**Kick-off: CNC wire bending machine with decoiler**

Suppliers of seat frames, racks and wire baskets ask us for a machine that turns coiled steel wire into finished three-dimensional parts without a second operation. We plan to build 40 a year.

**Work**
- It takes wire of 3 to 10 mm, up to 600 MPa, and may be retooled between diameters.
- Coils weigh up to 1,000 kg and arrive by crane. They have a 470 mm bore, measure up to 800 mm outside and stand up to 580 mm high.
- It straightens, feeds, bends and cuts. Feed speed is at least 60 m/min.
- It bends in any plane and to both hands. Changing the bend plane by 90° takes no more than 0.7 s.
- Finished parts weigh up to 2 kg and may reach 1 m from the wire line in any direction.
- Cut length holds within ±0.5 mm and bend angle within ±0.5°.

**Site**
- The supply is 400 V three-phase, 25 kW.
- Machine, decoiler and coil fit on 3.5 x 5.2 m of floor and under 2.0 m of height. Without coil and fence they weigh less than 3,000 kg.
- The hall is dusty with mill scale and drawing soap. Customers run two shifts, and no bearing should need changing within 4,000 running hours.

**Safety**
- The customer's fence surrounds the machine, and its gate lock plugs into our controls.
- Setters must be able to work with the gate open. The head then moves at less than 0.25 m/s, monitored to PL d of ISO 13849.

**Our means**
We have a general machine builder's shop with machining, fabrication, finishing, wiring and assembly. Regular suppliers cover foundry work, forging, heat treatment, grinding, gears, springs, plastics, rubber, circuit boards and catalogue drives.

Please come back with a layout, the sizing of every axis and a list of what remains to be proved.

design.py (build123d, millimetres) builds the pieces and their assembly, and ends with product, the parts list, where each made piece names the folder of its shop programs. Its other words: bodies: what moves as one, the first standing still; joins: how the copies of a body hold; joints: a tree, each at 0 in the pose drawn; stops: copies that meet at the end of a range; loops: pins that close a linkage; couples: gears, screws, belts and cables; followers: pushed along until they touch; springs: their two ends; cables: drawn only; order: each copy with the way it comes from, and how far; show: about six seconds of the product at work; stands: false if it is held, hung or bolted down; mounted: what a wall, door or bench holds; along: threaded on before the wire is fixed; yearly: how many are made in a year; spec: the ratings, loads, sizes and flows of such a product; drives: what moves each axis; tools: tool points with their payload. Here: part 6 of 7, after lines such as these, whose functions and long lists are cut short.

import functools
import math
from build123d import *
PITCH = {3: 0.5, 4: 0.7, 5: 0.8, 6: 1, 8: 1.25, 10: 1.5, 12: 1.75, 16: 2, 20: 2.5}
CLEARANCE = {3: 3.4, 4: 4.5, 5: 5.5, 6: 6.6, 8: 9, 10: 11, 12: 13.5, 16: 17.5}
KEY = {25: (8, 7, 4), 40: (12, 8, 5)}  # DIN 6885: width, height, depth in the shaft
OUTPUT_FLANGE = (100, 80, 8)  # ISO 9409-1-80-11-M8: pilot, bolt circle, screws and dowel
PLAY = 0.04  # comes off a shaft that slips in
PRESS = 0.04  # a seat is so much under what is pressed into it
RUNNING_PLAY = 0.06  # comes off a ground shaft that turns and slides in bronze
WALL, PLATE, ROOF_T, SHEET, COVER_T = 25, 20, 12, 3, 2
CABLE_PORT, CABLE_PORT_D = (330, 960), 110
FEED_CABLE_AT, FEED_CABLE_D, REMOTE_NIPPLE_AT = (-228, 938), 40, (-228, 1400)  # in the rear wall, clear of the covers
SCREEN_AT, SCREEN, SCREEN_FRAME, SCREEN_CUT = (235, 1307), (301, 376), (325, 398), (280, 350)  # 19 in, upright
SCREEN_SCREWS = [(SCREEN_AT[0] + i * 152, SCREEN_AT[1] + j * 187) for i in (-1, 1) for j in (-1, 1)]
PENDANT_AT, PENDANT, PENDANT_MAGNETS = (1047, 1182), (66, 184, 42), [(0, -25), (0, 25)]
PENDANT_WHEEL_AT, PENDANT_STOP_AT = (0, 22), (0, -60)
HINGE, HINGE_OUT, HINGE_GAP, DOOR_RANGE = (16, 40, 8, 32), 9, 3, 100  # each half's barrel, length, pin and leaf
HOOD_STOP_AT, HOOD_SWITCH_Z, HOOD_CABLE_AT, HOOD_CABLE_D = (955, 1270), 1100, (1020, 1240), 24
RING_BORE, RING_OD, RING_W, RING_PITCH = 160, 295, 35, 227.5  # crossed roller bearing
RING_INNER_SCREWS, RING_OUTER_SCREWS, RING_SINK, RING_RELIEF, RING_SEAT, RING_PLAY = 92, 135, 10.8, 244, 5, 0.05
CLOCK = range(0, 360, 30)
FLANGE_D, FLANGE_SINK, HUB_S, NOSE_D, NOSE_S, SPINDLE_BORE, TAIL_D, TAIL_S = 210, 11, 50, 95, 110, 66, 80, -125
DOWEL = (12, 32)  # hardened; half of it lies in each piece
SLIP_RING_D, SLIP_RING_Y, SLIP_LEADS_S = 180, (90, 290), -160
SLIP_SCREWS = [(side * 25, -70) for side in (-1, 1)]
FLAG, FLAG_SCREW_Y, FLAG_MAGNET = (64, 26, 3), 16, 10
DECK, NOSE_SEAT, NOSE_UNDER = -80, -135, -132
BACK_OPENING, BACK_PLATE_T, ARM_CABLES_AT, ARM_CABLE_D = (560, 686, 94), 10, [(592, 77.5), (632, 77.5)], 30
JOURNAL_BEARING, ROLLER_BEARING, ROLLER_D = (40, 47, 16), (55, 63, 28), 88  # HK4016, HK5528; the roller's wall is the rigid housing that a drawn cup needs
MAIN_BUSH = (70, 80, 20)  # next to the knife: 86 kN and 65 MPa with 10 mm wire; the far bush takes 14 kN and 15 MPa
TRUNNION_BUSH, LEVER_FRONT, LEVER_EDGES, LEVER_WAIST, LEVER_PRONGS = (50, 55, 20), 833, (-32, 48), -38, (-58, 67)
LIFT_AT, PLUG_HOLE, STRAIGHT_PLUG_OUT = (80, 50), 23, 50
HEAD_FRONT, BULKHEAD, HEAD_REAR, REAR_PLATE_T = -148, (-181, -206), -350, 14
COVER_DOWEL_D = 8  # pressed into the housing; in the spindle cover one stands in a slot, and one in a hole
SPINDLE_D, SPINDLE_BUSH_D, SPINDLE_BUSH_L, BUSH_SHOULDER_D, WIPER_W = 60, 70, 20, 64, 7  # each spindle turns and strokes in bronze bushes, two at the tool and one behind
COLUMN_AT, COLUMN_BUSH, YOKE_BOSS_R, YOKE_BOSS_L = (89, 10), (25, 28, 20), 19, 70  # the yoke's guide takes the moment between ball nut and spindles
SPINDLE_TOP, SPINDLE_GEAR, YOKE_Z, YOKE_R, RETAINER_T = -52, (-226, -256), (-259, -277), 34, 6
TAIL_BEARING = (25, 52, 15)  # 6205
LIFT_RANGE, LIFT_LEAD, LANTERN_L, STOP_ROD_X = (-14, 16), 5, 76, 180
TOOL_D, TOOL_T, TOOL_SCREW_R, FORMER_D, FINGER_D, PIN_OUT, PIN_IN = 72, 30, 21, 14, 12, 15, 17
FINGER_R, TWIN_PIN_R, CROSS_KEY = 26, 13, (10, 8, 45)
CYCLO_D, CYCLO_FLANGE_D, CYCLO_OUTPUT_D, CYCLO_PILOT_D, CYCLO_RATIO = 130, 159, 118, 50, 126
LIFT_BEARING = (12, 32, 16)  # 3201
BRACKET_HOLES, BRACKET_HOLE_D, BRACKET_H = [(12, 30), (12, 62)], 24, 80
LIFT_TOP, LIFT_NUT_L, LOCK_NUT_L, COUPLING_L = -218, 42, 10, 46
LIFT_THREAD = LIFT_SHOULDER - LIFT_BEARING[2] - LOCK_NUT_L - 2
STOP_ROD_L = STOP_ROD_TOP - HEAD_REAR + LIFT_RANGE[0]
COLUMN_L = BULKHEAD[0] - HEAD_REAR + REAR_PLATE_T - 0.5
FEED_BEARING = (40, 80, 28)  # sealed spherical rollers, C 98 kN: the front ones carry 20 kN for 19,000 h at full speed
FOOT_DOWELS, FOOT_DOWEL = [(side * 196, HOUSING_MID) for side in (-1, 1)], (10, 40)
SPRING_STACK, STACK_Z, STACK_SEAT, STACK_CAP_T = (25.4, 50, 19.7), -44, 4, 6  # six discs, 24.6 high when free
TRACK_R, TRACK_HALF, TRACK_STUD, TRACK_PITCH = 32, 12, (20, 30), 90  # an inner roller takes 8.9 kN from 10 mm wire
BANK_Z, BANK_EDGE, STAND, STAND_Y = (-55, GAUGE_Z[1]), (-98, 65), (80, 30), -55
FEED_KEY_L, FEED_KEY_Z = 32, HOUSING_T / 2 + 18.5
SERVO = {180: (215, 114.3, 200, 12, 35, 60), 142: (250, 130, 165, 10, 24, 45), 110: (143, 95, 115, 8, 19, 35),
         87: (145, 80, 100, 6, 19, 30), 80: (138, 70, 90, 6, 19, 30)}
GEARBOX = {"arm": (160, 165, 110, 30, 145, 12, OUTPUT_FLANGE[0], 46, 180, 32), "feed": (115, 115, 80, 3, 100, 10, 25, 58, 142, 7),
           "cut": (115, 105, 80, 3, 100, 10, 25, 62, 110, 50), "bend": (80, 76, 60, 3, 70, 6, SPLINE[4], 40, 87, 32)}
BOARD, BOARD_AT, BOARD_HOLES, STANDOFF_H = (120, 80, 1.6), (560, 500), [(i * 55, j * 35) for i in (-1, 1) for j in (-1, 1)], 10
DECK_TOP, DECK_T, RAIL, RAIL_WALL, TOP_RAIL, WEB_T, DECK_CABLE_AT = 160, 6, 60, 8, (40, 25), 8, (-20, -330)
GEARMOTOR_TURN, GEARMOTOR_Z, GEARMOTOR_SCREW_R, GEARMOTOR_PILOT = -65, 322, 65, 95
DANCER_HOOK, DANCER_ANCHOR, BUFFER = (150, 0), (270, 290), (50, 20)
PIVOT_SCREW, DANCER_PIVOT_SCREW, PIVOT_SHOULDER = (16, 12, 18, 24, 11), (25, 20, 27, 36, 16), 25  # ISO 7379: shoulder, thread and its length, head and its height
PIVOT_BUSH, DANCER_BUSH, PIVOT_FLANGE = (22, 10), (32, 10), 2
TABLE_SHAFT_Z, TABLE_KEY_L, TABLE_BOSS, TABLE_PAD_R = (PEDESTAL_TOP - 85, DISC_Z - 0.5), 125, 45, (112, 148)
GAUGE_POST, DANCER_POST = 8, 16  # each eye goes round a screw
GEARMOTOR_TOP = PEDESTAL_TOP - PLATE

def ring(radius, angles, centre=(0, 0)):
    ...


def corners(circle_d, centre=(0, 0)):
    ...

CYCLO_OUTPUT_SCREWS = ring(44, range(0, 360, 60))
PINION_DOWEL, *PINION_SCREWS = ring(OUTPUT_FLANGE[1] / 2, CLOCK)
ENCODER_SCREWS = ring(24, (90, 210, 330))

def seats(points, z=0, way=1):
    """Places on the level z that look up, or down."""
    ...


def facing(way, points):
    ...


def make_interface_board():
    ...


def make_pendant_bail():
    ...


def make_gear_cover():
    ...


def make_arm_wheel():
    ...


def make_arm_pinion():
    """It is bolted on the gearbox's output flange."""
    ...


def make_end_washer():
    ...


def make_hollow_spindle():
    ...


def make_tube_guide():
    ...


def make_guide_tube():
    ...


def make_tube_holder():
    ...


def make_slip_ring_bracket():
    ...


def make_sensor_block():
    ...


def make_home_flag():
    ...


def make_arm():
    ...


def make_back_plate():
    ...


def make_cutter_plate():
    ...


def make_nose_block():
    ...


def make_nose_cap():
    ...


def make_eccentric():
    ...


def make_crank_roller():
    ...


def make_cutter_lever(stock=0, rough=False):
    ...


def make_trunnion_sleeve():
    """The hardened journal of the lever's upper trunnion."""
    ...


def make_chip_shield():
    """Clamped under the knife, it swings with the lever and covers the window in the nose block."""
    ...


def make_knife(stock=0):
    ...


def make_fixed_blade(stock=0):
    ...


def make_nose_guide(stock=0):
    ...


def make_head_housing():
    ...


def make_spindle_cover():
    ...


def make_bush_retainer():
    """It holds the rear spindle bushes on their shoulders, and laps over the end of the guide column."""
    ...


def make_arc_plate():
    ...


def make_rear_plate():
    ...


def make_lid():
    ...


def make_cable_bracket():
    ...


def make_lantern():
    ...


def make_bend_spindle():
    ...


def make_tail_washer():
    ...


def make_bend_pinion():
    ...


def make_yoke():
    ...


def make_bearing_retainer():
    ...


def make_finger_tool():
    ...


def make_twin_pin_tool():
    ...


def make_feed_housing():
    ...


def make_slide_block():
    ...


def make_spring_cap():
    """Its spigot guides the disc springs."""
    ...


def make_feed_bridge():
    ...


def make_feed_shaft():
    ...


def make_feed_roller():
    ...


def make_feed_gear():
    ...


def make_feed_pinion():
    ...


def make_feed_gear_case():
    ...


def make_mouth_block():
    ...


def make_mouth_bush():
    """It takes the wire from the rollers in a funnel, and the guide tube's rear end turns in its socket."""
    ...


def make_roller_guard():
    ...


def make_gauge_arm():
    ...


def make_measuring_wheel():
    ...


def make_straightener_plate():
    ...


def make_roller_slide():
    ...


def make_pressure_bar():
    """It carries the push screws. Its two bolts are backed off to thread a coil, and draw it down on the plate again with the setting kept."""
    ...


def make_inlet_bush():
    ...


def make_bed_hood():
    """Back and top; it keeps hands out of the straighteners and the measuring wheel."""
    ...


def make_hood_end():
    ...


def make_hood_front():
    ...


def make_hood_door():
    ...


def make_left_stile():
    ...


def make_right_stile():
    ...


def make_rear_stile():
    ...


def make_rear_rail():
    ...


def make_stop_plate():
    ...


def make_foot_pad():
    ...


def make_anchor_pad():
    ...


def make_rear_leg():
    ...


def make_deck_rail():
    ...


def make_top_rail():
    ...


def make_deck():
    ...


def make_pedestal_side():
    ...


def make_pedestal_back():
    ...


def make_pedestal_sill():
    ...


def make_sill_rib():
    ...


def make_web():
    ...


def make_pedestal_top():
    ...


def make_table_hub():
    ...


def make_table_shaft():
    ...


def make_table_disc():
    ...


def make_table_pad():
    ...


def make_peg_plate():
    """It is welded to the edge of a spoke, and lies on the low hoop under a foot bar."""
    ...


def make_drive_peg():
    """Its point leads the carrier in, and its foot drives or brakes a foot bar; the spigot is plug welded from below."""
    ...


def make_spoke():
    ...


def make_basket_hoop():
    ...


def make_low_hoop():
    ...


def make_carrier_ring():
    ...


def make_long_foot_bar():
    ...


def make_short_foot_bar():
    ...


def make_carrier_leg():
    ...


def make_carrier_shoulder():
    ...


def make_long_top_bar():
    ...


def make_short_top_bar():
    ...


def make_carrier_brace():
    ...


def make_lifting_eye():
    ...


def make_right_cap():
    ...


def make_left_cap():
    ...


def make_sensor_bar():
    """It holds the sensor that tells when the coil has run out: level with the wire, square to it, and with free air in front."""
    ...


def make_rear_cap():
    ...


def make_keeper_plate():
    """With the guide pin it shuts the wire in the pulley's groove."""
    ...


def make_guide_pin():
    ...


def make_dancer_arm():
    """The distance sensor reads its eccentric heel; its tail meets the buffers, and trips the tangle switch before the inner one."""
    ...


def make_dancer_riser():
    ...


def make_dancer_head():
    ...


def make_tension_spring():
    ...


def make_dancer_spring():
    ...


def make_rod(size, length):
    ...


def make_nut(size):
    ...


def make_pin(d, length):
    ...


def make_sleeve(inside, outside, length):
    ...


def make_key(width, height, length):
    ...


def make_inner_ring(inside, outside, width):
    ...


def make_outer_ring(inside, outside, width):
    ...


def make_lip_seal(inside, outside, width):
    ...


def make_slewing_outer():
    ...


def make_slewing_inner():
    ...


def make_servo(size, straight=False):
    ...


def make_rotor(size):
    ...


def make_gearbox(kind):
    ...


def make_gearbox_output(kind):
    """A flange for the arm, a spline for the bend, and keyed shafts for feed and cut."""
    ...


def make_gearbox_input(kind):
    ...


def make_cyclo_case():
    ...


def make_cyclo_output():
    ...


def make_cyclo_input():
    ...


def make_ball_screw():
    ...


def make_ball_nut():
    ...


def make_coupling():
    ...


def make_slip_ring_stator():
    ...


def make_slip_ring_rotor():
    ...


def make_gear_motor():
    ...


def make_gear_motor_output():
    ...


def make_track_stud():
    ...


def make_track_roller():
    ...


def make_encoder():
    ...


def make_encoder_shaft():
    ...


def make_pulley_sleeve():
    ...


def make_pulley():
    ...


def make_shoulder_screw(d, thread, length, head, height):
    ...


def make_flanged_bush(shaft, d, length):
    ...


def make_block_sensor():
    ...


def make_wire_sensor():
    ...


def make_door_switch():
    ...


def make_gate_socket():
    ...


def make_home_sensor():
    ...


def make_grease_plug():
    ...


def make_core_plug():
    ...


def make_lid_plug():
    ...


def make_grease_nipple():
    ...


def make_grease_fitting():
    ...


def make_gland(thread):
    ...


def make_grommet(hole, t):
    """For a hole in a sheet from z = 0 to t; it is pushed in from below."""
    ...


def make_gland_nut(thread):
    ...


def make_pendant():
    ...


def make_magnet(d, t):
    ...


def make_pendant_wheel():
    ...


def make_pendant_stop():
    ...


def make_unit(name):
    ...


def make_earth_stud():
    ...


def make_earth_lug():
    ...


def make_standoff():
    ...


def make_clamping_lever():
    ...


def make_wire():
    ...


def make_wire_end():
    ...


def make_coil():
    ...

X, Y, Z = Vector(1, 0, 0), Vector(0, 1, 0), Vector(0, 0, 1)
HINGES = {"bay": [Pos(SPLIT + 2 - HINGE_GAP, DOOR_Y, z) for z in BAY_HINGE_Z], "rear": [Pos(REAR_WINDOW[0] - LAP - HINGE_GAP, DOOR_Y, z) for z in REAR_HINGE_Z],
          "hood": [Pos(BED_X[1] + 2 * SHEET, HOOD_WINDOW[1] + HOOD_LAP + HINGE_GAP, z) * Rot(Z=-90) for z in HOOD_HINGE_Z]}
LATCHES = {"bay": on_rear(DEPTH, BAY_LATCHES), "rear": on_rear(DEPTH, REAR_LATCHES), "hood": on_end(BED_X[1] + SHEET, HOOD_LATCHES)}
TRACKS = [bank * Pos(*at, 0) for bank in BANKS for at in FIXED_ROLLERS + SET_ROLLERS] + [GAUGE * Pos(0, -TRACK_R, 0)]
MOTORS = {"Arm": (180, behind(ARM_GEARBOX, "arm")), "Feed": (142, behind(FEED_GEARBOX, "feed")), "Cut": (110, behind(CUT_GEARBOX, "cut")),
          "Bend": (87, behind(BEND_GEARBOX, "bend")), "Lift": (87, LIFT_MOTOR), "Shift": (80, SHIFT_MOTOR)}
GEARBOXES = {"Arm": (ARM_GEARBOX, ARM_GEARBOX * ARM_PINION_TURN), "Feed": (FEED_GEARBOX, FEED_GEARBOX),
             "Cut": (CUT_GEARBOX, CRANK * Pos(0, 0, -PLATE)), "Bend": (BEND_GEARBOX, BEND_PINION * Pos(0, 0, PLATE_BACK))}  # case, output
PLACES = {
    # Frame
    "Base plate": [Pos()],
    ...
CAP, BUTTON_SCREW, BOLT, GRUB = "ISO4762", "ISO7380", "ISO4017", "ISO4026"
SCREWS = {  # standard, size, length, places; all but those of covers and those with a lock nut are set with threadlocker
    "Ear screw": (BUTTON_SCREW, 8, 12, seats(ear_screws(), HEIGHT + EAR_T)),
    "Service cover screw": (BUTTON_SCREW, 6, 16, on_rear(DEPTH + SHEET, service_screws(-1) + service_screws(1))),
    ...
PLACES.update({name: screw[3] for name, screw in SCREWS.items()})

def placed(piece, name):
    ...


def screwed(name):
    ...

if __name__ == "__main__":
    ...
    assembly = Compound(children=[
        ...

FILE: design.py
        *placed(make_pendant_bail(), "Pendant bail"),  # Pendant bail
        *placed(make_pendant(), "Pendant"),  # Pendant
        *placed(make_magnet(20, 5), "Pendant magnet"),  # Pendant magnet
        *placed(make_pendant_wheel(), "Pendant wheel"),  # Pendant wheel
        *placed(make_pendant_stop(), "Pendant stop"),  # Pendant stop
        *placed(make_gland(20), "Pendant gland"),  # Pendant gland
        *placed(make_gland_nut(20), "Pendant gland nut"),  # Pendant gland nut
        *placed(make_gate_socket(), "Gate socket"),  # Gate socket
        *placed(make_gland_nut(20), "Gate socket nut"),  # Gate socket nut
        *placed(make_gland(32), "Supply gland"),  # Supply gland
        *placed(make_gland_nut(32), "Supply gland nut"),  # Supply gland nut
        *placed(make_unit("Supply module"), "Supply module"),  # Supply module
        *placed(make_unit("Large drive"), "Large drive"),  # Large drive
        *placed(make_unit("Small drive"), "Small drive"),  # Small drive
        *placed(make_unit("Main breaker"), "Main breaker"),  # Main breaker
        *placed(make_unit("Line filter"), "Line filter"),  # Line filter
        *placed(make_unit("Contactor"), "Contactor"),  # Contactor
        *placed(make_unit("Control supply"), "Control supply"),  # Control supply
        *placed(make_unit("Safety controller"), "Safety controller"),  # Safety controller
        *placed(make_unit("Braking resistor"), "Braking resistor"),  # Braking resistor
        *placed(make_unit("Control breaker"), "Control breaker"),  # Control breaker
        *placed(make_unit("Terminal block"), "Terminal block"),  # Terminal block
        *placed(make_unit("Input terminal"), "Input terminal"),  # Input terminal
        *placed(make_unit("Earth bar"), "Earth bar"),  # Earth bar
        *placed(make_grommet(FEED_CABLE_D, WALL), "Wall grommet"),  # Wall grommet
        *placed(make_grommet(CABLE_PORT_D, WALL), "Port grommet"),  # Port grommet
        *placed(make_earth_stud(), "Earth stud"),  # Earth stud
        *placed(make_earth_lug(), "Earth lug"),  # Earth lug
        *placed(make_nut(6), "Earth nut"),  # Earth nut
        *placed(make_standoff(), "Standoff"),  # Standoff
        *placed(make_interface_board(), "Interface board"),  # Interface board
        *placed(make_servo(180), "Arm motor"),  # Arm motor
        *placed(make_rotor(180), "Arm rotor"),  # Arm rotor
        *placed(make_servo(142), "Feed motor"),  # Feed motor
        *placed(make_rotor(142), "Feed rotor"),  # Feed rotor
        *placed(make_servo(110), "Cut motor"),  # Cut motor
        *placed(make_rotor(110), "Cut rotor"),  # Cut rotor
        *placed(make_servo(87), "Bend motor"),  # Bend motor
        *placed(make_rotor(87), "Bend rotor"),  # Bend rotor
        *placed(make_servo(87), "Lift motor"),  # Lift motor
        *placed(make_rotor(87), "Lift rotor"),  # Lift rotor
        *placed(make_servo(80, True), "Shift motor"),  # Shift motor
        *placed(make_rotor(80), "Shift rotor"),  # Shift rotor
        *placed(make_gearbox("arm"), "Arm gearbox"),  # Arm gearbox
        *placed(make_gearbox_input("arm"), "Arm gearbox input"),  # Arm gearbox input
        *placed(make_gearbox_output("arm"), "Arm gearbox output"),  # Arm gearbox output
        *placed(make_gearbox("feed"), "Feed gearbox"),  # Feed gearbox
        *placed(make_gearbox_input("feed"), "Feed gearbox input"),  # Feed gearbox input
        *placed(make_gearbox_output("feed"), "Feed gearbox output"),  # Feed gearbox output
        *placed(make_gearbox("cut"), "Cut gearbox"),  # Cut gearbox
        *placed(make_gearbox_input("cut"), "Cut gearbox input"),  # Cut gearbox input
        *placed(make_gearbox_output("cut"), "Cut gearbox output"),  # Cut gearbox output
        *placed(make_gearbox("bend"), "Bend gearbox"),  # Bend gearbox
        *placed(make_gearbox_input("bend"), "Bend gearbox input"),  # Bend gearbox input
        *placed(make_gearbox_output("bend"), "Bend gearbox output"),  # Bend gearbox output
        *placed(make_slewing_outer(), "Slewing outer ring"),  # Slewing outer ring
        *placed(make_slewing_inner(), "Slewing inner ring"),  # Slewing inner ring
        *placed(make_arm_wheel(), "Arm wheel"),  # Arm wheel
        *placed(make_arm_pinion(), "Arm pinion"),  # Arm pinion
        *placed(make_end_washer(), "End washer"),  # End washer
        *placed(make_hollow_spindle(), "Hollow spindle"),  # Hollow spindle
        *placed(make_pin(*DOWEL), "Hub dowel"),  # Hub dowel
        *placed(make_grease_nipple(), "Grease nipple"),  # Grease nipple
        *placed(make_grease_fitting(), "Grease fitting"),  # Grease fitting
        *placed(make_gear_cover(), "Gear cover"),  # Gear cover
        *placed(make_lip_seal(FLANGE_D, FLANGE_D + 20, 10), "Spindle seal"),  # Spindle seal
        *placed(make_sensor_block(), "Sensor block"),  # Sensor block
        *placed(make_home_sensor(), "Home sensor"),  # Home sensor
        *placed(make_gland_nut(18), "Sensor nut"),  # Sensor nut
        *placed(make_home_flag(), "Home flag"),  # Home flag
        *placed(make_magnet(FLAG_MAGNET, FLAG[2]), "Flag magnet"),  # Flag magnet
        *placed(make_slip_ring_stator(), "Slip ring stator"),  # Slip ring stator
        *placed(make_slip_ring_rotor(), "Slip ring rotor"),  # Slip ring rotor
        *placed(make_slip_ring_bracket(), "Slip ring bracket"),  # Slip ring bracket
        *placed(make_tube_guide(), "Tube guide"),  # Tube guide
        *placed(make_guide_tube(), "Guide tube"),  # Guide tube
        *placed(make_tube_holder(), "Tube holder"),  # Tube holder
        *placed(make_arm(), "Arm"),  # Arm
        *placed(make_back_plate(), "Back plate"),  # Back plate
        *placed(make_core_plug(), "Core plug"),  # Core plug
        *placed(make_grommet(ARM_CABLE_D, BACK_PLATE_T), "Arm grommet"),  # Arm grommet
        *placed(make_cutter_plate(), "Cutter plate"),  # Cutter plate
        *placed(make_eccentric(), "Eccentric"),  # Eccentric
        *placed(make_sleeve(*JOURNAL_BEARING), "Crank bearing"),  # Crank bearing
        *placed(make_crank_roller(), "Crank roller"),  # Crank roller
        *placed(make_sleeve(*ROLLER_BEARING), "Roller bearing"),  # Roller bearing
        *placed(make_cutter_lever(), "Cutter lever"),  # Cutter lever
        *placed(make_sleeve(*TRUNNION_BUSH), "Trunnion bush"),  # Trunnion bush
        *placed(make_sleeve(*MAIN_BUSH), "Main bush"),  # Main bush
        *placed(make_trunnion_sleeve(), "Trunnion sleeve"),  # Trunnion sleeve
        *placed(make_chip_shield(), "Chip shield"),  # Chip shield
        *placed(make_knife(), "Knife"),  # Knife
        *placed(make_pin(12, 50), "Block dowel"),  # Block dowel
        *placed(make_nose_block(), "Nose block"),  # Nose block
        *placed(make_pin(*DOWEL), "Blade dowel"),  # Blade dowel
        *placed(make_fixed_blade(), "Fixed blade"),  # Fixed blade
        *placed(make_nose_guide(), "Nose guide"),  # Nose guide
        *placed(make_nose_cap(), "Nose cap"),  # Nose cap
        *placed(make_head_housing(), "Head housing"),  # Head housing
        *placed(make_cyclo_case(), "Shift reducer"),  # Shift reducer
        *placed(make_cyclo_input(), "Shift reducer input"),  # Shift reducer input
        *placed(make_cyclo_output(), "Shift reducer output"),  # Shift reducer output
        *placed(make_spindle_cover(), "Spindle cover"),  # Spindle cover
        *placed(make_pin(COVER_DOWEL_D, 24), "Cover dowel"),  # Cover dowel
        *placed(make_arc_plate(), "Arc plate"),  # Arc plate
        *placed(make_rear_plate(), "Rear plate"),  # Rear plate
        *placed(make_pin(6, 24), "Rear dowel"),  # Rear dowel
        *placed(make_lid(), "Lid"),  # Lid
        *placed(make_lid_plug(), "Lid plug"),  # Lid plug
        *placed(make_grease_plug(), "Grease plug"),  # Grease plug
        *placed(make_grommet(PLUG_HOLE, REAR_PLATE_T), "Socket grommet"),  # Socket grommet
        *placed(make_cable_bracket(), "Cable bracket"),  # Cable bracket
        *placed(make_grommet(BRACKET_HOLE_D, SHEET), "Bracket grommet"),  # Bracket grommet
        *placed(make_sleeve(SPINDLE_D, SPINDLE_BUSH_D, SPINDLE_BUSH_L), "Spindle bush"),  # Spindle bush
        *placed(make_bush_retainer(), "Bush retainer"),  # Bush retainer
        *placed(make_lip_seal(SPINDLE_D - RUNNING_PLAY, SPINDLE_BUSH_D, WIPER_W), "Wiper"),  # Wiper
        *placed(make_sleeve(15.02, 21, 12), "Pinion bearing"),  # Pinion bearing
        *placed(make_bend_pinion(), "Bend pinion"),  # Bend pinion
        *placed(make_bend_spindle(), "Bend spindle"),  # Bend spindle
        *placed(make_inner_ring(*TAIL_BEARING), "Tail bearing inner"),  # Tail bearing inner
        *placed(make_outer_ring(*TAIL_BEARING), "Tail bearing outer"),  # Tail bearing outer
        *placed(make_tail_washer(), "Tail washer"),  # Tail washer
        *placed(make_yoke(), "Yoke"),  # Yoke
        *placed(make_rod(COLUMN_BUSH[0], COLUMN_L), "Guide column"),  # Guide column
        *placed(make_sleeve(COLUMN_BUSH[0] + PLAY + PRESS, COLUMN_BUSH[1] + PRESS, COLUMN_BUSH[2]), "Column bush"),  # Column bush
        *placed(make_bearing_retainer(), "Bearing retainer"),  # Bearing retainer
        *placed(make_rod(8, STOP_ROD_L), "Stop rod"),  # Stop rod
        *placed(make_nut(8), "Stop rod nut"),  # Stop rod nut
        *placed(make_ball_nut(), "Ball nut"),  # Ball nut
        *placed(make_ball_screw(), "Ball screw"),  # Ball screw
        *placed(make_inner_ring(*LIFT_BEARING), "Screw bearing inner"),  # Screw bearing inner
        *placed(make_outer_ring(*LIFT_BEARING), "Screw bearing outer"),  # Screw bearing outer
        *placed(make_sleeve(12, 20, LOCK_NUT_L), "Lock nut"),  # Lock nut
        *placed(make_coupling(), "Coupling"),  # Coupling
        *placed(make_lantern(), "Lantern"),  # Lantern
        *placed(make_key(*CROSS_KEY), "Cross key"),  # Cross key
        *placed(make_finger_tool(), "Finger tool"),  # Finger tool
        *placed(make_twin_pin_tool(), "Twin pin tool"),  # Twin pin tool
        *placed(make_pin(FORMER_D, PIN_IN + PIN_OUT), "Former"),  # Former
        *placed(make_pin(FINGER_D, PIN_IN + PIN_OUT), "Finger"),  # Finger
        *placed(make_feed_housing(), "Feed housing"),  # Feed housing
        *placed(make_slide_block(), "Slide block"),  # Slide block
        *placed(make_feed_bridge(), "Feed bridge"),  # Feed bridge
        *placed(make_sleeve(*SPRING_STACK), "Spring stack"),  # Spring stack
        *placed(make_spring_cap(), "Spring cap"),  # Spring cap
        *placed(make_nut(20), "Pressure nut"),  # Pressure nut
        *placed(make_feed_shaft(), "Feed shaft"),  # Feed shaft
        *placed(make_inner_ring(*FEED_BEARING), "Feed bearing inner"),  # Feed bearing inner
        *placed(make_outer_ring(*FEED_BEARING), "Feed bearing outer"),  # Feed bearing outer
        *placed(make_key(*KEY[40][:2], FEED_KEY_L), "Feed key"),  # Feed key
        *placed(make_feed_roller(), "Feed roller"),  # Feed roller
        *placed(make_feed_gear(), "Feed gear"),  # Feed gear
        *placed(make_feed_pinion(), "Feed pinion"),  # Feed pinion
        *placed(make_feed_gear_case(), "Feed gear case"),  # Feed gear case
        *placed(make_roller_guard(), "Roller guard"),  # Roller guard
        *placed(make_pin(*FOOT_DOWEL), "Foot dowel"),  # Foot dowel
        *placed(make_mouth_block(), "Mouth block"),  # Mouth block
        *placed(make_mouth_bush(), "Mouth bush"),  # Mouth bush
        *placed(make_gauge_arm(), "Gauge arm"),  # Gauge arm
        *placed(make_nut(12), "Pivot nut"),  # Pivot nut
        *placed(make_encoder(), "Encoder"),  # Encoder
        *placed(make_encoder_shaft(), "Encoder shaft"),  # Encoder shaft
        *placed(make_measuring_wheel(), "Measuring wheel"),  # Measuring wheel
        *placed(make_straightener_plate(), "Straightener plate"),  # Straightener plate
        *placed(make_roller_slide(), "Roller slide"),  # Roller slide
        *placed(make_pressure_bar(), "Pressure bar"),  # Pressure bar
        *placed(make_track_stud(), "Track stud"),  # Track stud
        *placed(make_track_roller(), "Track roller"),  # Track roller
        *placed(make_nut(12), "Push screw nut"),  # Push screw nut
        *placed(make_inlet_bush(), "Inlet bush"),  # Inlet bush
        *placed(make_bed_hood(), "Bed hood"),  # Bed hood
        *placed(make_hood_end(), "Hood end"),  # Hood end
        *placed(make_hood_front(), "Hood front"),  # Hood front
        *placed(make_hood_door(), "Hood door"),  # Hood door
        *placed(make_grommet(HOOD_CABLE_D, COVER_T), "Hood grommet"),  # Hood grommet
        *placed(make_door_switch(), "Door switch"),  # Door switch
        *placed(make_door_switch(), "Door switch key"),  # Door switch key
        *placed(make_wire(), "Wire"),  # Wire
        *placed(make_wire_end(), "Wire end"),  # Wire end
        *placed(make_foot_pad(), "Foot pad"),  # Foot pad
        *placed(make_anchor_pad(), "Anchor pad"),  # Anchor pad
        *placed(make_left_stile(), "Left stile"),  # Left stile
        *placed(make_right_stile(), "Right stile"),  # Right stile
        *placed(make_grommet(14, 4), "Stile grommet"),  # Stile grommet
        *placed(make_rear_stile(), "Rear stile"),  # Rear stile
        *placed(make_grommet(20, 4), "Rear grommet"),  # Rear grommet
        *placed(make_rear_rail(), "Rear rail"),  # Rear rail
        *placed(make_rear_cap(), "Rear cap"),  # Rear cap
        *placed(make_rear_leg(), "Rear leg"),  # Rear leg
        *placed(make_deck_rail(), "Deck rail"),  # Deck rail
        *placed(make_top_rail(), "Top rail"),  # Top rail
        *placed(make_deck(), "Deck"),  # Deck
        *placed(make_grommet(40, DECK_T), "Deck grommet"),  # Deck grommet
        *placed(make_pedestal_side(), "Pedestal side"),  # Pedestal side
        *placed(make_pedestal_back(), "Pedestal back"),  # Pedestal back
        *placed(make_pedestal_sill(), "Pedestal sill"),  # Pedestal sill
        *placed(make_sill_rib(), "Sill rib"),  # Sill rib
        *placed(make_web(), "Web"),  # Web
        *placed(make_pedestal_top(), "Pedestal top"),  # Pedestal top
        *placed(make_left_cap(), "Left cap"),  # Left cap
        *placed(make_right_cap(), "Right cap"),  # Right cap
        *placed(make_guide_pin(), "Guide pin"),  # Guide pin
        *placed(make_keeper_plate(), "Keeper plate"),  # Keeper plate
        *placed(make_stop_plate(), "Stop plate"),  # Stop plate
        *placed(make_clamping_lever(), "Clamping lever"),  # Clamping lever
        *placed(make_gear_motor(), "Gear motor"),  # Gear motor
        *placed(make_gear_motor_output(), "Gear motor output"),  # Gear motor output
        *placed(make_table_shaft(), "Table shaft"),  # Table shaft

        *placed(make_key(*KEY[40][:2], TABLE_KEY_L), "Table key"),  # Table key
        *placed(make_table_hub(), "Table hub"),  # Table hub
        *placed(make_table_disc(), "Table disc"),  # Table disc
        *placed(make_table_pad(), "Table pad"),  # Table pad
        *placed(make_peg_plate(), "Peg plate"),  # Peg plate
        *placed(make_drive_peg(), "Drive peg"),  # Drive peg
        *placed(make_spoke(), "Spoke"),  # Spoke
        *placed(make_basket_hoop(), "Basket hoop"),  # Basket hoop
        *placed(make_low_hoop(), "Low hoop"),  # Low hoop
        *placed(make_carrier_ring(), "Carrier ring"),  # Carrier ring
        *placed(make_long_foot_bar(), "Long foot bar"),  # Long foot bar
        *placed(make_short_foot_bar(), "Short foot bar"),  # Short foot bar
        *placed(make_carrier_leg(), "Carrier leg"),  # Carrier leg
        *placed(make_carrier_shoulder(), "Carrier shoulder"),  # Carrier shoulder
        *placed(make_long_top_bar(), "Long top bar"),  # Long top bar
        *placed(make_short_top_bar(), "Short top bar"),  # Short top bar
        *placed(make_carrier_brace(), "Carrier brace"),  # Carrier brace
        *placed(make_lifting_eye(), "Lifting eye"),  # Lifting eye
        *placed(make_coil(), "Coil"),  # Coil
        *placed(make_pulley_sleeve(), "Pulley sleeve"),  # Pulley sleeve
        *placed(make_pulley(), "Pulley"),  # Pulley
        *placed(make_dancer_arm(), "Dancer arm"),  # Dancer arm
        *placed(make_dancer_riser(), "Dancer riser"),  # Dancer riser
        *placed(make_dancer_head(), "Dancer head"),  # Dancer head
        *placed(make_sleeve(CLEARANCE[12], *BUFFER), "Dancer buffer"),  # Dancer buffer
        *placed(make_shoulder_screw(*DANCER_PIVOT_SCREW), "Dancer pivot"),  # Dancer pivot
        *placed(make_flanged_bush(DANCER_PIVOT_SCREW[0], *DANCER_BUSH), "Dancer bush"),  # Dancer bush
        *placed(make_dancer_spring(), "Dancer spring"),  # Dancer spring
        *placed(make_block_sensor(), "Dancer sensor"),  # Dancer sensor
        *placed(make_block_sensor(), "Tangle switch"),  # Tangle switch
        *placed(make_sensor_bar(), "Sensor bar"),  # Sensor bar
        *placed(make_wire_sensor(), "Wire sensor"),  # Wire sensor
        *placed(make_shoulder_screw(*PIVOT_SCREW), "Pivot screw"),  # Pivot screw
        *placed(make_flanged_bush(PIVOT_SCREW[0], *PIVOT_BUSH), "Pivot bush"),  # Pivot bush
        *placed(make_nut(GAUGE_POST), "Spring post nut"),  # Spring post nut
        *placed(make_nut(DANCER_POST), "Dancer post nut"),  # Dancer post nut
        *placed(make_tension_spring(), "Tension spring"),  # Tension spring
        *screwed("Ear screw"),  # Ear screw
        *screwed("Service cover screw"),  # Service cover screw
        *screwed("Bay front screw"),  # Bay front screw
        *screwed("Flange screw"),  # Flange screw
        *screwed("Backplate screw"),  # Backplate screw
        *screwed("End panel screw"),  # End panel screw
        *screwed("Shelf screw"),  # Shelf screw
        *screwed("Screen screw"),  # Screen screw
        *screwed("Fan screw"),  # Fan screw
        *screwed("Holder screw"),  # Holder screw
        *screwed("Unit screw"),  # Unit screw
        *screwed("Board screw"),  # Board screw
        *screwed("Outer ring screw"),  # Outer ring screw
        *screwed("Flange bolt"),  # Flange bolt
        *screwed("Hub bolt"),  # Hub bolt
        *screwed("Arm gearbox screw"),  # Arm gearbox screw
        *screwed("Arm motor screw"),  # Arm motor screw
        *screwed("Arm pinion screw"),  # Arm pinion screw
        *screwed("End screw"),  # End screw
        *screwed("Gear cover screw"),  # Gear cover screw
        *screwed("Sensor block screw"),  # Sensor block screw
        *screwed("Flag screw"),  # Flag screw
        *screwed("Slip ring screw"),  # Slip ring screw
        *screwed("Slip bracket screw"),  # Slip bracket screw
        *screwed("Slip ring grub"),  # Slip ring grub
        *screwed("Guide grub"),  # Guide grub
        *screwed("Back plate screw"),  # Back plate screw
        *screwed("Cheek screw"),  # Cheek screw
        *screwed("Fence lug screw"),  # Fence lug screw
        *screwed("Cutter plate screw"),  # Cutter plate screw
        *screwed("Cut gearbox screw"),  # Cut gearbox screw
        *screwed("Cut motor screw"),  # Cut motor screw
        *screwed("Knife screw"),  # Knife screw
        *screwed("Block screw"),  # Block screw
        *screwed("Nose screw"),  # Nose screw
        *screwed("Blade screw"),  # Blade screw
        *screwed("Guide screw"),  # Guide screw
        *screwed("Nose cap screw"),  # Nose cap screw
        *screwed("Tube grub"),  # Tube grub
        *screwed("Reducer output screw"),  # Reducer output screw
        *screwed("Reducer screw"),  # Reducer screw
        *screwed("Shift motor screw"),  # Shift motor screw
        *screwed("Clamp port plug"),  # Clamp port plug
        *screwed("Spindle cover screw"),  # Spindle cover screw
        *screwed("Arc plate screw"),  # Arc plate screw
        *screwed("Rear plate screw"),  # Rear plate screw
        *screwed("Lid screw"),  # Lid screw
        *screwed("Bracket screw"),  # Bracket screw
        *screwed("Bend gearbox screw"),  # Bend gearbox screw
        *screwed("Bend motor screw"),  # Bend motor screw
        *screwed("Lift motor screw"),  # Lift motor screw
        *screwed("Bend pinion grub"),  # Bend pinion grub
        *screwed("Tail screw"),  # Tail screw
        *screwed("Retainer screw"),  # Retainer screw
        *screwed("Ball nut screw"),  # Ball nut screw
        *screwed("Tool screw"),  # Tool screw
        *screwed("Foot screw"),  # Foot screw
        *screwed("Mouth block screw"),  # Mouth block screw
        *screwed("Mouth grub"),  # Mouth grub
        *screwed("Bridge screw"),  # Bridge screw
        *screwed("Pressure screw"),  # Pressure screw
        *screwed("Gear case screw"),  # Gear case screw
        *screwed("Feed gearbox screw"),  # Feed gearbox screw
        *screwed("Feed motor screw"),  # Feed motor screw
        *screwed("Feed pinion grub"),  # Feed pinion grub
        *screwed("Guard screw"),  # Guard screw
        *screwed("Encoder screw"),  # Encoder screw
        *screwed("Wheel grub"),  # Wheel grub
        *screwed("Straightener screw"),  # Straightener screw
        *screwed("Push screw"),  # Push screw
        *screwed("Draw bolt"),  # Draw bolt
        *screwed("Hinge screw"),  # Hinge screw
        *screwed("Hood screw"),  # Hood screw
        *screwed("Door switch screw"),  # Door switch screw
        *screwed("Table ring screw"),  # Table ring screw
        *screwed("Table screw"),  # Table screw
        *screwed("Gear motor screw"),  # Gear motor screw
        *screwed("Pulley screw"),  # Pulley screw
        *screwed("Stop plate screw"),  # Stop plate screw
        *screwed("Buffer screw"),  # Buffer screw
        *screwed("Short spring post"),  # Short spring post
        *screwed("Long spring post"),  # Long spring post
        *screwed("Dancer sensor screw"),  # Dancer sensor screw
        *screwed("Dancer post"),  # Dancer post
        *screwed("Anchor post"),  # Anchor post
        *screwed("Sensor bar screw"),  # Sensor bar screw
    ])


# Materials and finishes
LIGHT, ORANGE, GREY, BLUE, BLACK = "#d6d7d9 paint", "#f26f1d paint", "#7b7d80 paint", "#24427c paint", "black paint"
STEEL, GEAR_STEEL, TOOL_STEEL, ALUMINIUM = "mild steel S235", "case-hardening steel 16MnCr5", "tool steel O1", "aluminium 6061-T6"
FRAME = ["Base plate", "End wall", "Partition", "Inner wall", "Tie plate", "Rear wall", "Door post", "Sill", "Bay post", "Front plinth", "Rear plinth", "Gusset", "Inner beam",
         "Bearing plate", "Front plate", "Roof", "Bed beam", "Bed leg", "Bed foot", "Bed plate", "Feeder pad", "Gauge plate", "Tall stand", "Low stand", "Inlet plate", "Inlet arm", "Bay sill"]
STAND_FRAME = ["Deck", "Deck rail", "Left stile", "Right stile", "Rear leg", "Foot pad", "Anchor pad", "Top rail", "Pedestal side", "Pedestal back", "Pedestal sill", "Sill rib", "Web",
               "Pedestal top", "Left cap", "Right cap", "Rear rail", "Rear stile", "Rear cap"]
DANCER_FRAME = ["Dancer arm", "Dancer riser", "Dancer head"]
BASKET = ["Table disc", "Table pad", "Peg plate", "Drive peg", "Spoke", "Basket hoop", "Low hoop"]
COIL_CARRIER = ["Long foot bar", "Short foot bar", "Carrier ring", "Carrier leg", "Carrier brace", "Carrier shoulder", "Long top bar", "Short top bar", "Lifting eye"]
MADE = [
    (STEEL, LIGHT, FRAME + STAND_FRAME + ["End plinth", "Fence lug", "Left ear", "Right ear", "Slip ring bracket"]),
    (STEEL, "zinc steel", ["Backplate", "Guide pin", "Keeper plate"]),
    ("steel DC01", LIGHT, ["Lower door", "Rear door", "Service cover", "Service hatch", "Bay front", "Bay door", "End panel", "Shelf", "Stop plate", "Roller guard", "Bed hood", "Hood end", "Hood front", "Hood door"]),
    (STEEL, BLACK, BASKET + DANCER_FRAME + ["Gauge arm", "Sensor bar"]),
    (STEEL, BLUE, COIL_CARRIER),
    (STEEL, GREY, ["Cable bracket", "Back plate"]),
    ("stainless steel 304", "stainless steel 304", ["Bezel", "Button plate", "Pendant bail", "Guide tube"]),
    ("phosphor bronze", "phosphor bronze", ["Chip shield", "Tube holder"]),
    ("stainless steel 430", "steel", ["Pendant holder"]),
    (ALUMINIUM, LIGHT, ["Gear cover", "Feed gear case"]),
    (ALUMINIUM, GREY, ["Arc plate", "Rear plate", "Lid"]),
    (ALUMINIUM, "#3a3a3c paint", ["Sensor block", "Lantern"]),
    ("ductile iron", ORANGE, ["Arm"]),
    ("aluminium A356", ORANGE, ["Head housing"]),
    ("aluminium A356", GREY, ["Spindle cover"]),
    ("steel C45", GREY, ["Nose block"]),
    ("steel C45", "blackened steel", ["Cutter plate", "Nose cap", "Yoke", "Bearing retainer", "Bush retainer", "End washer", "Tail washer", "Feed shaft", "Feed housing", "Slide block",
                                      "Feed bridge", "Mouth block", "Straightener plate", "Roller slide", "Pressure bar", "Table hub", "Table shaft"]),
    (ALUMINIUM, BLACK, ["Home flag"]),
    (ALUMINIUM, "aluminium", ["Tube guide"]),
    ("alloy steel 42CrMo4", "blackened steel", ["Spring cap"]),
    ("alloy steel 42CrMo4", "steel", ["Hollow spindle", "Cutter lever", "Arm wheel", "Arm pinion"]),
    (GEAR_STEEL, "steel", ["Bend spindle", "Bend pinion", "Feed gear", "Feed pinion", "Eccentric"]),
    (TOOL_STEEL, "steel", ["Knife", "Fixed blade", "Nose guide", "Finger tool", "Twin pin tool", "Feed roller", "Measuring wheel", "Inlet bush", "Mouth bush"]),
    ("bearing steel 100Cr6", "steel", ["Crank roller", "Trunnion sleeve"]),
    ("spring steel", "steel", ["Tension spring", "Dancer spring"]),
    ("FR4", "green plastic", ["Interface board"]),
]


def threads(places, size, depth, male=False, pitch=None):
    return [{"male": male, "d": size, "pitch": pitch or PITCH[size], "from": list(p.position), "to": list((p * Pos(0, 0, -depth)).position)} for p in places]


def bought(name, finish, grams=None, *tapped, **more):
    return {"bought": name, "finish": finish, **({"grams": grams} if grams else {}), **({"threads": sum(tapped, [])} if tapped else {}), **more}


def stem(size, length, pitch=None, top=0):
    return threads([Pos(0, 0, top)], size, length, True, pitch)


def button(name, finish):
    return bought(name, finish, 40, stem(22, 14, 1))


MOTOR_NAMES = {"Arm": ("6 kW, 36 N m, 1600 rpm, with brake", 24000), "Feed": ("5.5 kW, 17.5 N m, 3000 rpm", 17000), "Cut": ("2.4 kW, 5 N m, 4500 rpm", 6500),
               "Bend": ("2.9 kW, 4.7 N m, 6000 rpm", 4300), "Lift": ("0.9 kW, 2.8 N m, 3000 rpm, with brake", 4300), "Shift": ("1.3 kW, 3 N m, 4200 rpm, with brake", 3400)}
GEARBOX_GRAMS = {"Arm": 22000, "Feed": 8000, "Cut": 8000, "Bend": 2600}
GEARBOX_OUTPUT = {"Arm": "output flange on taper rollers, 800 N m, 1400 peak, 15 kN radial", "Feed": "keyed shaft", "Cut": "keyed shaft", "Bend": "splined shaft, 140 N m, 240 peak"}
SAFE_MOTION = "safe torque off, safe stop, safely limited speed and safe brake output over a safety bus, PL d"
UNIT_NAMES = {"Supply module": ("servo supply module 400 V 20 kW", 9500), "Large drive": (f"servo drive 600 V DC 18 A, 54 A peak, {SAFE_MOTION}", 6500),
              "Small drive": (f"servo drive 600 V DC 6 A, 18 A peak, {SAFE_MOTION}", 4000), "Main breaker": ("circuit breaker 3 pole 40 A", 1200),
              "Line filter": ("line filter 3 x 400 V 42 A", 2800), "Contactor": ("contactor 3 pole 40 A, 24 V coil", 900), "Control supply": ("power supply 400 V to 24 V 20 A", 1500),
              "Safety controller": ("safety controller 24 V with remote I/O, master of the drives' safety bus", 600), "Braking resistor": ("braking resistor 20 ohm 1 kW with thermal switch", 3500),
              "Control breaker": ("circuit breaker 3 pole 6 A", 400), "Terminal block": ("terminal strip 40 way with fuses", 900), "Input terminal": ("mains terminal block 5 x 16 mm2 with earth stud", 400),
              "Earth bar": ("copper earth bar with terminals for 10 mm2", 1200)}
SLEWING = "bolted crossed roller bearing 160 x 295 x 35, static 173 kN"
ROLLER_BEARING_NAME = "sealed spherical roller bearing BS2-2208-2RS/C3, 40 x 80 x 28, dynamic 98 kN"
CYCLO = f"cycloidal reducer {CYCLO_RATIO}:1 with main bearing and clamp hub, 340 N m"
BALL_SCREW = f"ball screw 16 x {LIFT_LEAD} with flange nut"
SLIP_RING = "through-bore slip ring, 16 x 20 A and 24 signal rings"
GEAR_MOTOR = "hollow-shaft gear motor 3 kW 400 V, 30:1, with brake and an inverter with safe torque off"
TRACK_ROLLER = "grooved straightening roller 62 x 24 on M20 stud, full-complement roller bearing, dynamic 36 kN"
PANEL_PC, PENDANT_UNIT, ISOLATOR = "panel PC 19 in touch screen, 24 V 60 W", "handwheel pendant 24 V with three-position enabling switch, stop button and magnets", "isolator handle, lockable, 22 mm"
ENCODER, PULLEY = "incremental encoder 58 mm, 24 V, 5000 lines", "wire guide pulley 84 on ball bearings"
NUTS = {"Fan nut": 4, "Holder nut": 5, "Shelf nut": 6, "Earth nut": 6, "Stop rod nut": 8, "Push screw nut": 12, "Spring post nut": GAUGE_POST, "Dancer post nut": DANCER_POST, "Pivot nut": 12, "Pressure nut": 20}
GROMMETS = {"Port grommet": CABLE_PORT_D, "Wall grommet": FEED_CABLE_D, "Deck grommet": 40, "Arm grommet": ARM_CABLE_D, "Bracket grommet": BRACKET_HOLE_D, "Socket grommet": PLUG_HOLE, "Hood grommet": HOOD_CABLE_D, "Stile grommet": 14, "Rear grommet": 20}
BOUGHT = {
    **{name: {"bought": f"{standard} M{size}x{length}", "finish": "blackened steel" if standard != BUTTON_SCREW else "zinc steel"} for name, (standard, size, length, _) in SCREWS.items()},
    **{name: bought(text, "#4a4d52 plastic", grams) for name, (text, grams) in UNIT_NAMES.items()},
    "Door knob": bought("door screw M8 x 30 with a low plastic head", "black plastic", 25, stem(8, 30)),
    "Door spacer": bought("steel spacer 9 x 16 x 18", "steel", material=STEEL),
    "Core plug": bought("cup core plug DIN 443, 25", ORANGE, 7, material=STEEL),
    "Fan": bought("fan 180 x 65, 24 V 30 W, 450 m3/h", "black plastic", 1100),
    **{name: {"bought": f"ISO4032 M{size}"} for name, size in NUTS.items()},
    "Panel PC": bought(PANEL_PC, "#8d8f92 paint", 7000, threads(seats([(y - SCREEN_AT[0], z - SCREEN_AT[1]) for y, z in SCREEN_SCREWS], 0, -1), 4, 6.5)),
    "Screen glass": bought(PANEL_PC, "#3b4654 plastic", 280),
    "Start button": button("push button 22 mm", "black plastic"),
    "Selector": button("selector switch 22 mm", "black plastic"),
    "Key switch": button("key switch 22 mm", "chrome"),
    "Stop button": button("emergency stop button 22 mm, 40 mm head", "#d8341c plastic"),
    "Data port": button("USB socket 22 mm with cap", "chrome"),
    "Mains lamp": button("signal lamp 22 mm with legend plate, 24 V LED", "white plastic"),
    "Contact block": bought("contact block with ring nut for 22 mm devices, 2 contacts", "black plastic", 35, threads([Pos()], 22, 15, pitch=1)),
    "Isolator plate": bought(ISOLATOR, "#e8c21a plastic", 50, stem(22, 14, 1)),
    "Isolator handle": bought(ISOLATOR, "#b8281c plastic", 40),
    "Isolator switch": bought("load-break switch 3 pole 63 A", "#4a4d52 plastic", 400, threads([Pos()], 22, 15, pitch=1)),
    "Pendant": bought(PENDANT_UNIT, "black plastic", 520, threads(seats([PENDANT_WHEEL_AT, PENDANT_STOP_AT], PENDANT[2]), 16, 15, pitch=1)),
    "Pendant magnet": {"bought": "MAGNET 20x5"},
    "Pendant wheel": bought(PENDANT_UNIT, "aluminium", 90, stem(16, 12, 1)),
    "Pendant stop": bought(PENDANT_UNIT, "#e0501c plastic", 20, stem(16, 12, 1)),
    "Pendant gland": bought("cable gland M20 x 1.5", "black plastic", 12, stem(20, 12, 1.5)),
    **{name: bought("gland nut M20 x 1.5", "black plastic", 3, threads([Pos(0, 0, 6)], 20, 6, pitch=1.5)) for name in ("Pendant gland nut", "Gate socket nut")},
    "Supply gland": bought("cable gland M32 x 1.5", "black plastic", 30, stem(32, 12, 1.5)),
    "Supply gland nut": bought("gland nut M32 x 1.5", "black plastic", 6, threads([Pos(0, 0, 6)], 32, 6, pitch=1.5)),
    **{name: bought(f"rubber grommet for a {hole} mm hole", "black rubber", material="rubber") for name, hole in GROMMETS.items()},
    "Earth stud": bought("weld-on earthing stud M6 x 12 with a 16 mm flange, copper plated", "copper", 6, stem(6, 12, top=14), material=STEEL),
    "Earth lug": bought("earth ring terminal M6, 10 mm2, toothed", "copper", material="copper"),
    "Standoff": bought("hexagon standoff M3 x 10, male and female", "brass", 2, stem(3, 6), threads([Pos(0, 0, STANDOFF_H)], 3, 7)),
    "Slewing outer ring": bought(SLEWING, "steel", 6546),
    "Slewing inner ring": bought(SLEWING, "steel", 4854, threads(seats(ring(RING_INNER_SCREWS, CLOCK), RING_W), 10, RING_W)),
    "Spindle seal": bought("shaft seal 210 x 230 x 10", "black rubber", 90, material="rubber NBR"),
    "Grease nipple": bought("straight cone grease nipple with M6 thread", "zinc steel", 3, stem(6, 5.5)),
    "Grease fitting": bought("straight compression fitting M6 for a 6 mm grease line", "zinc steel", 9, stem(6, 5.5)),
    "Home sensor": bought("magnetic proximity sensor M18 x 1, 24 V", "#e8691c plastic", 45, stem(18, 41, 1, 9)),
    "Sensor nut": bought("sensor nut M18 x 1", "zinc steel", 9, threads([Pos(0, 0, 6)], 18, 6, pitch=1)),
    "Flag magnet": {"bought": f"MAGNET {FLAG_MAGNET}x{FLAG[2]}"},
    "Slip ring stator": bought(SLIP_RING, "aluminium", 6000, threads(seats(SLIP_SCREWS, -SLIP_RING_Y[1], -1), 8, 16)),
    "Slip ring rotor": bought(SLIP_RING, "aluminium", 2500, *[threads(facing(way, [way * 55 - Z * (SLIP_RING_Y[0] + 10)]), 8, 15) for way in (X, Y)]),
    "Crank bearing": bought("drawn cup needle bearing HK4016, 40 x 47 x 16", "steel", 39),
    "Roller bearing": bought("drawn cup needle bearing HK5528, 55 x 63 x 28", "steel", 110),
    "Trunnion bush": bought("wrapped bronze bush CuSn8 50 x 55 x 20 with grease pockets, 40 MPa swinging", "phosphor bronze", 68),
    "Main bush": bought("high-tensile bronze bush CuZn25Al5 70 x 80 x 20 with graphite plugs, 100 MPa swinging", "phosphor bronze", 175),
    "Block dowel": bought("hardened dowel pin 12 m6 x 50, steel, ISO 8734", "steel", 44),
    **{name: bought("hardened dowel pin 12 m6 x 32, steel, ISO 8734", "steel", 28) for name in ("Hub dowel", "Blade dowel")},
    "Cover dowel": {"bought": f"ISO2338 {COVER_DOWEL_D}x24"},
    "Rear dowel": {"bought": "ISO2338 6x24"},
    "Foot dowel": {"bought": f"ISO2338 {FOOT_DOWEL[0]}x{FOOT_DOWEL[1]}"},
    "Shift reducer": bought(CYCLO, "steel", 4300, threads(seats(corners(SERVO[80][2]), BULKHEAD[1], -1), 6, 16)),
    "Shift reducer input": bought(CYCLO, "steel", 200),
    "Shift reducer output": bought(CYCLO, "steel", 3000, threads(seats(CYCLO_OUTPUT_SCREWS, NOSE_SEAT), 10, 20)),
    "Grease plug": bought("hexagon screw plug M16 x 1.5", "chrome", 25, stem(16, 10, 1.5)),
    "Lid plug": bought("socket screw plug M10 x 1", "blackened steel", 9, stem(10, 8, 1)),
    "Spindle bush": bought("bronze bush ISO 4379 CuSn12, 60 x 70 x 20 with grease grooves, for turning and sliding", "phosphor bronze", 175),
    "Guide column": bought(f"hardened and ground linear shaft 25 h6 x {COLUMN_L}, 60 HRC, ends chamfered", "steel", 700),
    "Column bush": bought("bronze bush ISO 4379 CuSn8, 25 D6 x 28 s6 x 20 with grease grooves, for an h6 shaft", "phosphor bronze", 20),
    "Wiper": bought("metal-cased wiper seal 60 x 70 x 7", "black rubber", 15, material="rubber NBR"),
    "Pinion bearing": bought("drawn cup needle bearing HK1512, 15 x 21 x 12", "steel", 11),
    "Tail bearing inner": {"bought": "BEARING 6205"},
    "Tail bearing outer": {"bought": "BEARING 6205"},
    "Stop rod": {"bought": f"ROD M8x{STOP_ROD_L}"},
    "Ball nut": bought(BALL_SCREW, "steel", 190),
    "Ball screw": bought(BALL_SCREW, "steel", 240, stem(12, LOCK_NUT_L + 2, 1, LIFT_THREAD + LOCK_NUT_L + 2)),
    "Screw bearing inner": bought("double-row angular contact ball bearing 3201, 12 x 32 x 16", "steel", 18),
    "Screw bearing outer": bought("double-row angular contact ball bearing 3201, 12 x 32 x 16", "steel", 40),
    "Lock nut": bought("precision lock nut M12 x 1", "blackened steel", 15, threads([Pos(0, 0, LOCK_NUT_L)], 12, LOCK_NUT_L, pitch=1)),
    "Coupling": bought("bellows coupling with clamp hubs 10 and 19, 15 N m", "aluminium", 110),
    "Cross key": bought("parallel key DIN6885 A 10 x 8 x 45, steel C45", "steel", 27),
    "Former": bought("hardened dowel pin 14 m6 x 32, steel, ISO 8734", "steel", 38),
    "Finger": bought("hardened dowel pin 12 m6 x 32, steel, ISO 8734", "steel", 28),
    "Spring stack": bought("disc spring stack DIN 2093 A 50 x 25.4 x 3, 6 in series, 12 kN as fitted", "blackened steel", 205),  # drawn as a sleeve
    "Feed bearing inner": bought(ROLLER_BEARING_NAME, "steel", 190),
    "Feed bearing outer": bought(ROLLER_BEARING_NAME, "steel", 380),
    "Feed key": bought(f"parallel key DIN6885 A 12 x 8 x {FEED_KEY_L}, steel C45", "steel", 22),
    "Table key": bought(f"parallel key DIN6885 A 12 x 8 x {TABLE_KEY_L}, steel C45", "steel", 92),
    "Encoder": bought(ENCODER, "aluminium", 250, threads(seats(ENCODER_SCREWS), 4, 10)),
    "Encoder shaft": bought(ENCODER, "steel", 45),
    "Track stud": bought(TRACK_ROLLER, "blackened steel", 250, stem(*TRACK_STUD, top=BANK_Z[1])),
    "Track roller": bought(TRACK_ROLLER, "steel", 440),
    "Wire": bought("steel wire 8 mm", "steel", material="mild steel S235"),  # drawn wire of up to 600 MPa
    "Wire end": bought("steel wire 8 mm", "steel", material="mild steel S235"),
    "Coil": bought("coil of steel wire", "steel", material="mild steel S235", prop=True),
    "Clamping lever": bought("clamping lever M8 x 16, 110 long", "black plastic", 160, stem(8, 16)),
    "Gear motor": bought(GEAR_MOTOR, "#8f9397 paint", 44000, threads(seats(corners(2 * GEARMOTOR_SCREW_R), GEARMOTOR_TOP), 10, 22)),
    "Gear motor output": bought(GEAR_MOTOR, "steel", 3000),
    "Pulley sleeve": bought(PULLEY, "steel", 90),
    "Pulley": bought(PULLEY, "blackened steel", 650),
    "Pivot screw": bought("shoulder screw 16 x 25, M12, ISO 7379, 12.9", "blackened steel", 85, stem(*PIVOT_SCREW[1:3])),
    "Dancer pivot": bought("shoulder screw 25 x 25, M20, ISO 7379, 12.9", "blackened steel", 280, stem(*DANCER_PIVOT_SCREW[1:3])),
    "Dancer bush": bought("flanged sintered bronze bush 25 x 32 x 12, flange 36 x 2", "phosphor bronze", 28),
    "Pivot bush": bought("flanged sintered bronze bush 16 x 22 x 12, flange 26 x 2", "phosphor bronze", 16),
    "Dancer sensor": bought("inductive distance sensor 24 V, 0 to 10 V", "#3d6db5 plastic", 60),
    "Tangle switch": bought("inductive safety switch 24 V, two channels", "#e8c21a plastic", 60),
    "Wire sensor": bought("ultrasonic wire sensor M18 x 1, 24 V, 20 to 150 mm, sees wire from 1 mm", "#3d6db5 plastic", 35, stem(18, 60, 1, 24)),
    "Dancer buffer": bought("rubber bump stop 50 x 20 with a steel core, for an M12 screw", "black rubber", 70, material="rubber"),
    **{name: bought("coded safety door switch with its key, 24 V, two channels", "#b8281c plastic", 45) for name in ("Door switch", "Door switch key")},
    **{name: bought(f"lift-off hinge 16 x 80, steel, with weld-on socket and screw-on pin, opening {DOOR_RANGE} degrees", LIGHT, material=STEEL) for name in ("Hinge pin", "Hinge socket")},
    **{name: bought("weld-on quarter-turn latch with detent, for an 8 mm square key", "zinc steel", material=STEEL) for name in ("Latch case", "Bay latch", "Rear latch", "Hood latch")},
    "Door gasket": bought("self-adhesive EPDM foam strip 10 x 4.5", "black rubber", material="foam"),
    "Filter grille": bought("filter grille 250 x 250 with G3 mat, IP54", "#c9cacc plastic", 450),
    "Gate socket": bought("panel socket M20 x 1.5, 8 pole, for the fence's gate lock", "chrome", 45, stem(20, 12, 1.5)),
}
for axis, (rating, grams) in MOTOR_NAMES.items():
    text = f"servo motor {MOTORS[axis][0]} mm, 400 V, {rating}, safety-rated absolute encoder"
    BOUGHT[f"{axis} motor"], BOUGHT[f"{axis} rotor"] = bought(text, BLACK, round(0.75 * grams)), bought(text, "steel", round(0.25 * grams))
for axis, grams in GEARBOX_GRAMS.items():
    body, length, _, _, circle, screw, _, end, motor, ratio = GEARBOX[axis.lower()]
    text = f"planetary gearbox {body} mm, {ratio}:1, with clamp hub and {GEARBOX_OUTPUT[axis]}"
    BOUGHT[f"{axis} gearbox"] = bought(text, BLACK, round(0.8 * grams), threads(seats(corners(circle)), screw, 2 * screw), threads(seats(corners(SERVO[motor][2]), -length, -1), SERVO[motor][3], 18))
    BOUGHT[f"{axis} gearbox input"] = bought(text, "steel", material="steel C45")
    BOUGHT[f"{axis} gearbox output"] = bought(text, "steel", None, *[threads(seats(PINION_SCREWS, end), OUTPUT_FLANGE[2], 2 * OUTPUT_FLANGE[2])] * (axis == "Arm"), material="steel C45")
PIECES = {**{name: {"folder": name.lower().replace(" ", "_"), "material": material, "finish": finish} for material, finish, names in MADE for name in names}, **BOUGHT}
PIECES["Yoke"]["threads"] = threads(seats([(STOP_ROD_X, 0)], YOKE_Z[0]), 8, YOKE_Z[0] - YOKE_Z[1])


# Copies, bodies and joins
def copies(*names):
    """Every copy of each piece; a name with its number stands for itself."""
    return [copy for name in names for copy in ([f"{name}-{k + 1}" for k in range(len(PLACES[name]))] if name in PLACES else [name])]


def place_of(copy):
    name, number = copy.rsplit("-", 1)
    return PLACES[name][int(number) - 1]


def point(frame, *at):
    return [round(v, 3) for v in (frame * Pos(*at)).position]


def direction(frame, way=Z):
    return [round(v, 6) for v in (frame * Pos(way)).position - frame.position]


def paired(kind, first, second):
    """Joins the copies in turn; the shorter list is shared out evenly."""
    a, b = copies(first), copies(second)
    count = max(len(a), len(b))
    return [[a[k * len(a) // count], b[k * len(b) // count], kind] for k in range(count)]


def joined(kind, first, *others):
    return [join for other in others for join in paired(kind, first, other)]


def feed_axle(k):
    ends = [f"{name}-{2 * k + end}" for name in ("Feed bearing inner", "Feed key", "End washer", "End screw") for end in (1, 2)]
    return [f"{name}-{k + 1}" for name in ("Feed shaft", "Feed roller", "Feed gear")] + ends


def bender(k, *tooling):
    return copies(*[f"{name}-{k}" for name in ("Bend spindle", "Tail bearing inner", "Tail washer", "Tail screw", "Cross key")], *tooling, *[f"Tool screw-{4 * k - n}" for n in range(4)])


def on_door(name, door, places):
    """The copies of a hinge's or a latch's part that belong to this door."""
    return [copy for copy, owner in zip(copies(name), [owner for owner in places for _ in places[owner]]) if owner == door]


DOORS = {door: f"{door.title()} door" for door in HINGES}
ON_DOOR = {"bay": ("Door gasket", "Filter grille", "Fan", "Fan screw", "Fan nut", "Earth stud-4", "Earth lug-4", "Earth nut-4"), "rear": (),
           "hood": ("Door switch key", "Door switch screw-3", "Door switch screw-4")}
BODIES = {
    "cabinet": copies("Base plate"),
    "arm": copies("Arm", "Slewing inner ring-1", "Arm wheel", "Hollow spindle", "Flange bolt", "Hub bolt", "Hub dowel", "Home flag", "Flag magnet", "Flag screw", "Slip ring rotor", "Slip ring grub", "Tube guide", "Guide grub",
                  "Guide tube", "Tube holder", "Tube grub", "Core plug", "Cheek screw", "Back plate", "Back plate screw", "Arm grommet", "Cutter plate", "Cutter plate screw", "Cut gearbox", "Cut gearbox screw", "Cut motor", "Cut motor screw",
                  "Crank bearing", "Trunnion bush", "Main bush", "Grease nipple-3", "Grease nipple-4", "Block dowel", "Blade dowel", "Nose block", "Block screw", "Nose screw", "Fixed blade", "Blade screw", "Nose guide", "Guide screw", "Nose cap",
                  "Nose cap screw", "Shift reducer output", "Reducer output screw"),
    "arm pinion": copies("Arm pinion", "Arm gearbox output", "Arm pinion screw"),
    "crank": copies("Eccentric", "Cut gearbox output"),
    "crank roller": copies("Crank roller", "Roller bearing"),
    "knife": copies("Cutter lever", "Trunnion sleeve", "Chip shield", "Knife", "Knife screw"),
    "head": copies("Head housing", "Shift reducer", "Reducer screw", "Shift motor", "Shift motor screw", "Spindle cover", "Spindle cover screw", "Cover dowel", "Arc plate",
                   "Arc plate screw", "Rear plate", "Rear plate screw", "Rear dowel", "Lid", "Lid screw", "Lid plug", "Grease plug", "Clamp port plug", "Socket grommet", "Cable bracket", "Bracket screw", "Bracket grommet", "Spindle bush",
                   "Bush retainer", "Retainer screw-3", "Retainer screw-4", "Guide column", "Wiper", "Pinion bearing", "Bend gearbox", "Bend gearbox screw", "Bend motor", "Bend motor screw", "Screw bearing outer", "Lantern",
                   "Lift motor", "Lift motor screw"),
    "shift rotor": copies("Shift rotor", "Shift reducer input"),
    "yoke": copies("Yoke", "Column bush", "Tail bearing outer", "Bearing retainer", "Retainer screw-1", "Retainer screw-2", "Ball nut", "Ball nut screw", "Stop rod", "Stop rod nut"),
    "lift screw": copies("Ball screw", "Screw bearing inner", "Lock nut", "Coupling", "Lift rotor"),
    "finger spindle": bender(1, "Finger tool", "Former", "Finger-1"),
    "twin pin spindle": bender(2, "Twin pin tool", "Finger-2", "Finger-3"),
    "bend pinion": copies("Bend pinion", "Bend pinion grub", "Bend gearbox output"),
    **{f"{axis.lower()} rotor": copies(f"{axis} rotor", f"{axis} gearbox input") for axis in GEARBOXES},
    "wire": copies("Wire"),
    "bent end": copies("Wire end"),
    **{f"feed roller {k + 1}": feed_axle(k) for k in range(4)},
    "feed pinion": copies("Feed pinion", "Feed pinion grub", "Feed gearbox output"),
    "gauge arm": copies("Gauge arm", "Pivot screw", "Pivot nut", "Encoder", "Encoder screw", "Long spring post", "Spring post nut-1"),
    "measuring wheel": copies("Measuring wheel", "Wheel grub", "Encoder shaft"),
    **{f"track {k + 1}": [f"Track roller-{k + 1}"] for k in range(len(TRACKS))},
    "table": copies(*BASKET, *COIL_CARRIER, "Coil", "Slewing inner ring-2", "Table hub", "Table screw", "Table shaft", "Table key", "Gear motor output"),
    "isolator": copies("Isolator handle"),
    "dancer": copies(*DANCER_FRAME, "Dancer bush", "Dancer post", "Dancer post nut-1", "Pulley sleeve-3", "Pulley screw-3", "Keeper plate-3", "Guide pin-3"),
    **{f"pulley {k + 1}": [copy] for k, copy in enumerate(copies("Pulley"))},
    **{f"{door} door": copies(leaf, *ON_DOOR[door], *on_door("Hinge socket", door, HINGES), *on_door("Latch case", door, LATCHES)) for door, leaf in DOORS.items()},
    **{copy.lower(): [copy] for door in DOORS for copy in copies(f"{door.title()} latch")},
}
JOINS = [
    *joined("weld", "Base plate", "End wall", "Partition", "Rear wall", "Door post", "Sill", "Bay post", "Front plinth", "Rear plinth", "Gusset"),
    *joined("weld", "Rear wall", "End wall", "Partition", "Inner beam", "Bed beam", "Bed plate", "Bay post-3"),
    *joined("weld", "Roof", "End wall", "Partition", "Rear wall", "Bay post", "Front plate"), *joined("weld", "Front plate", "End wall", "Partition"),
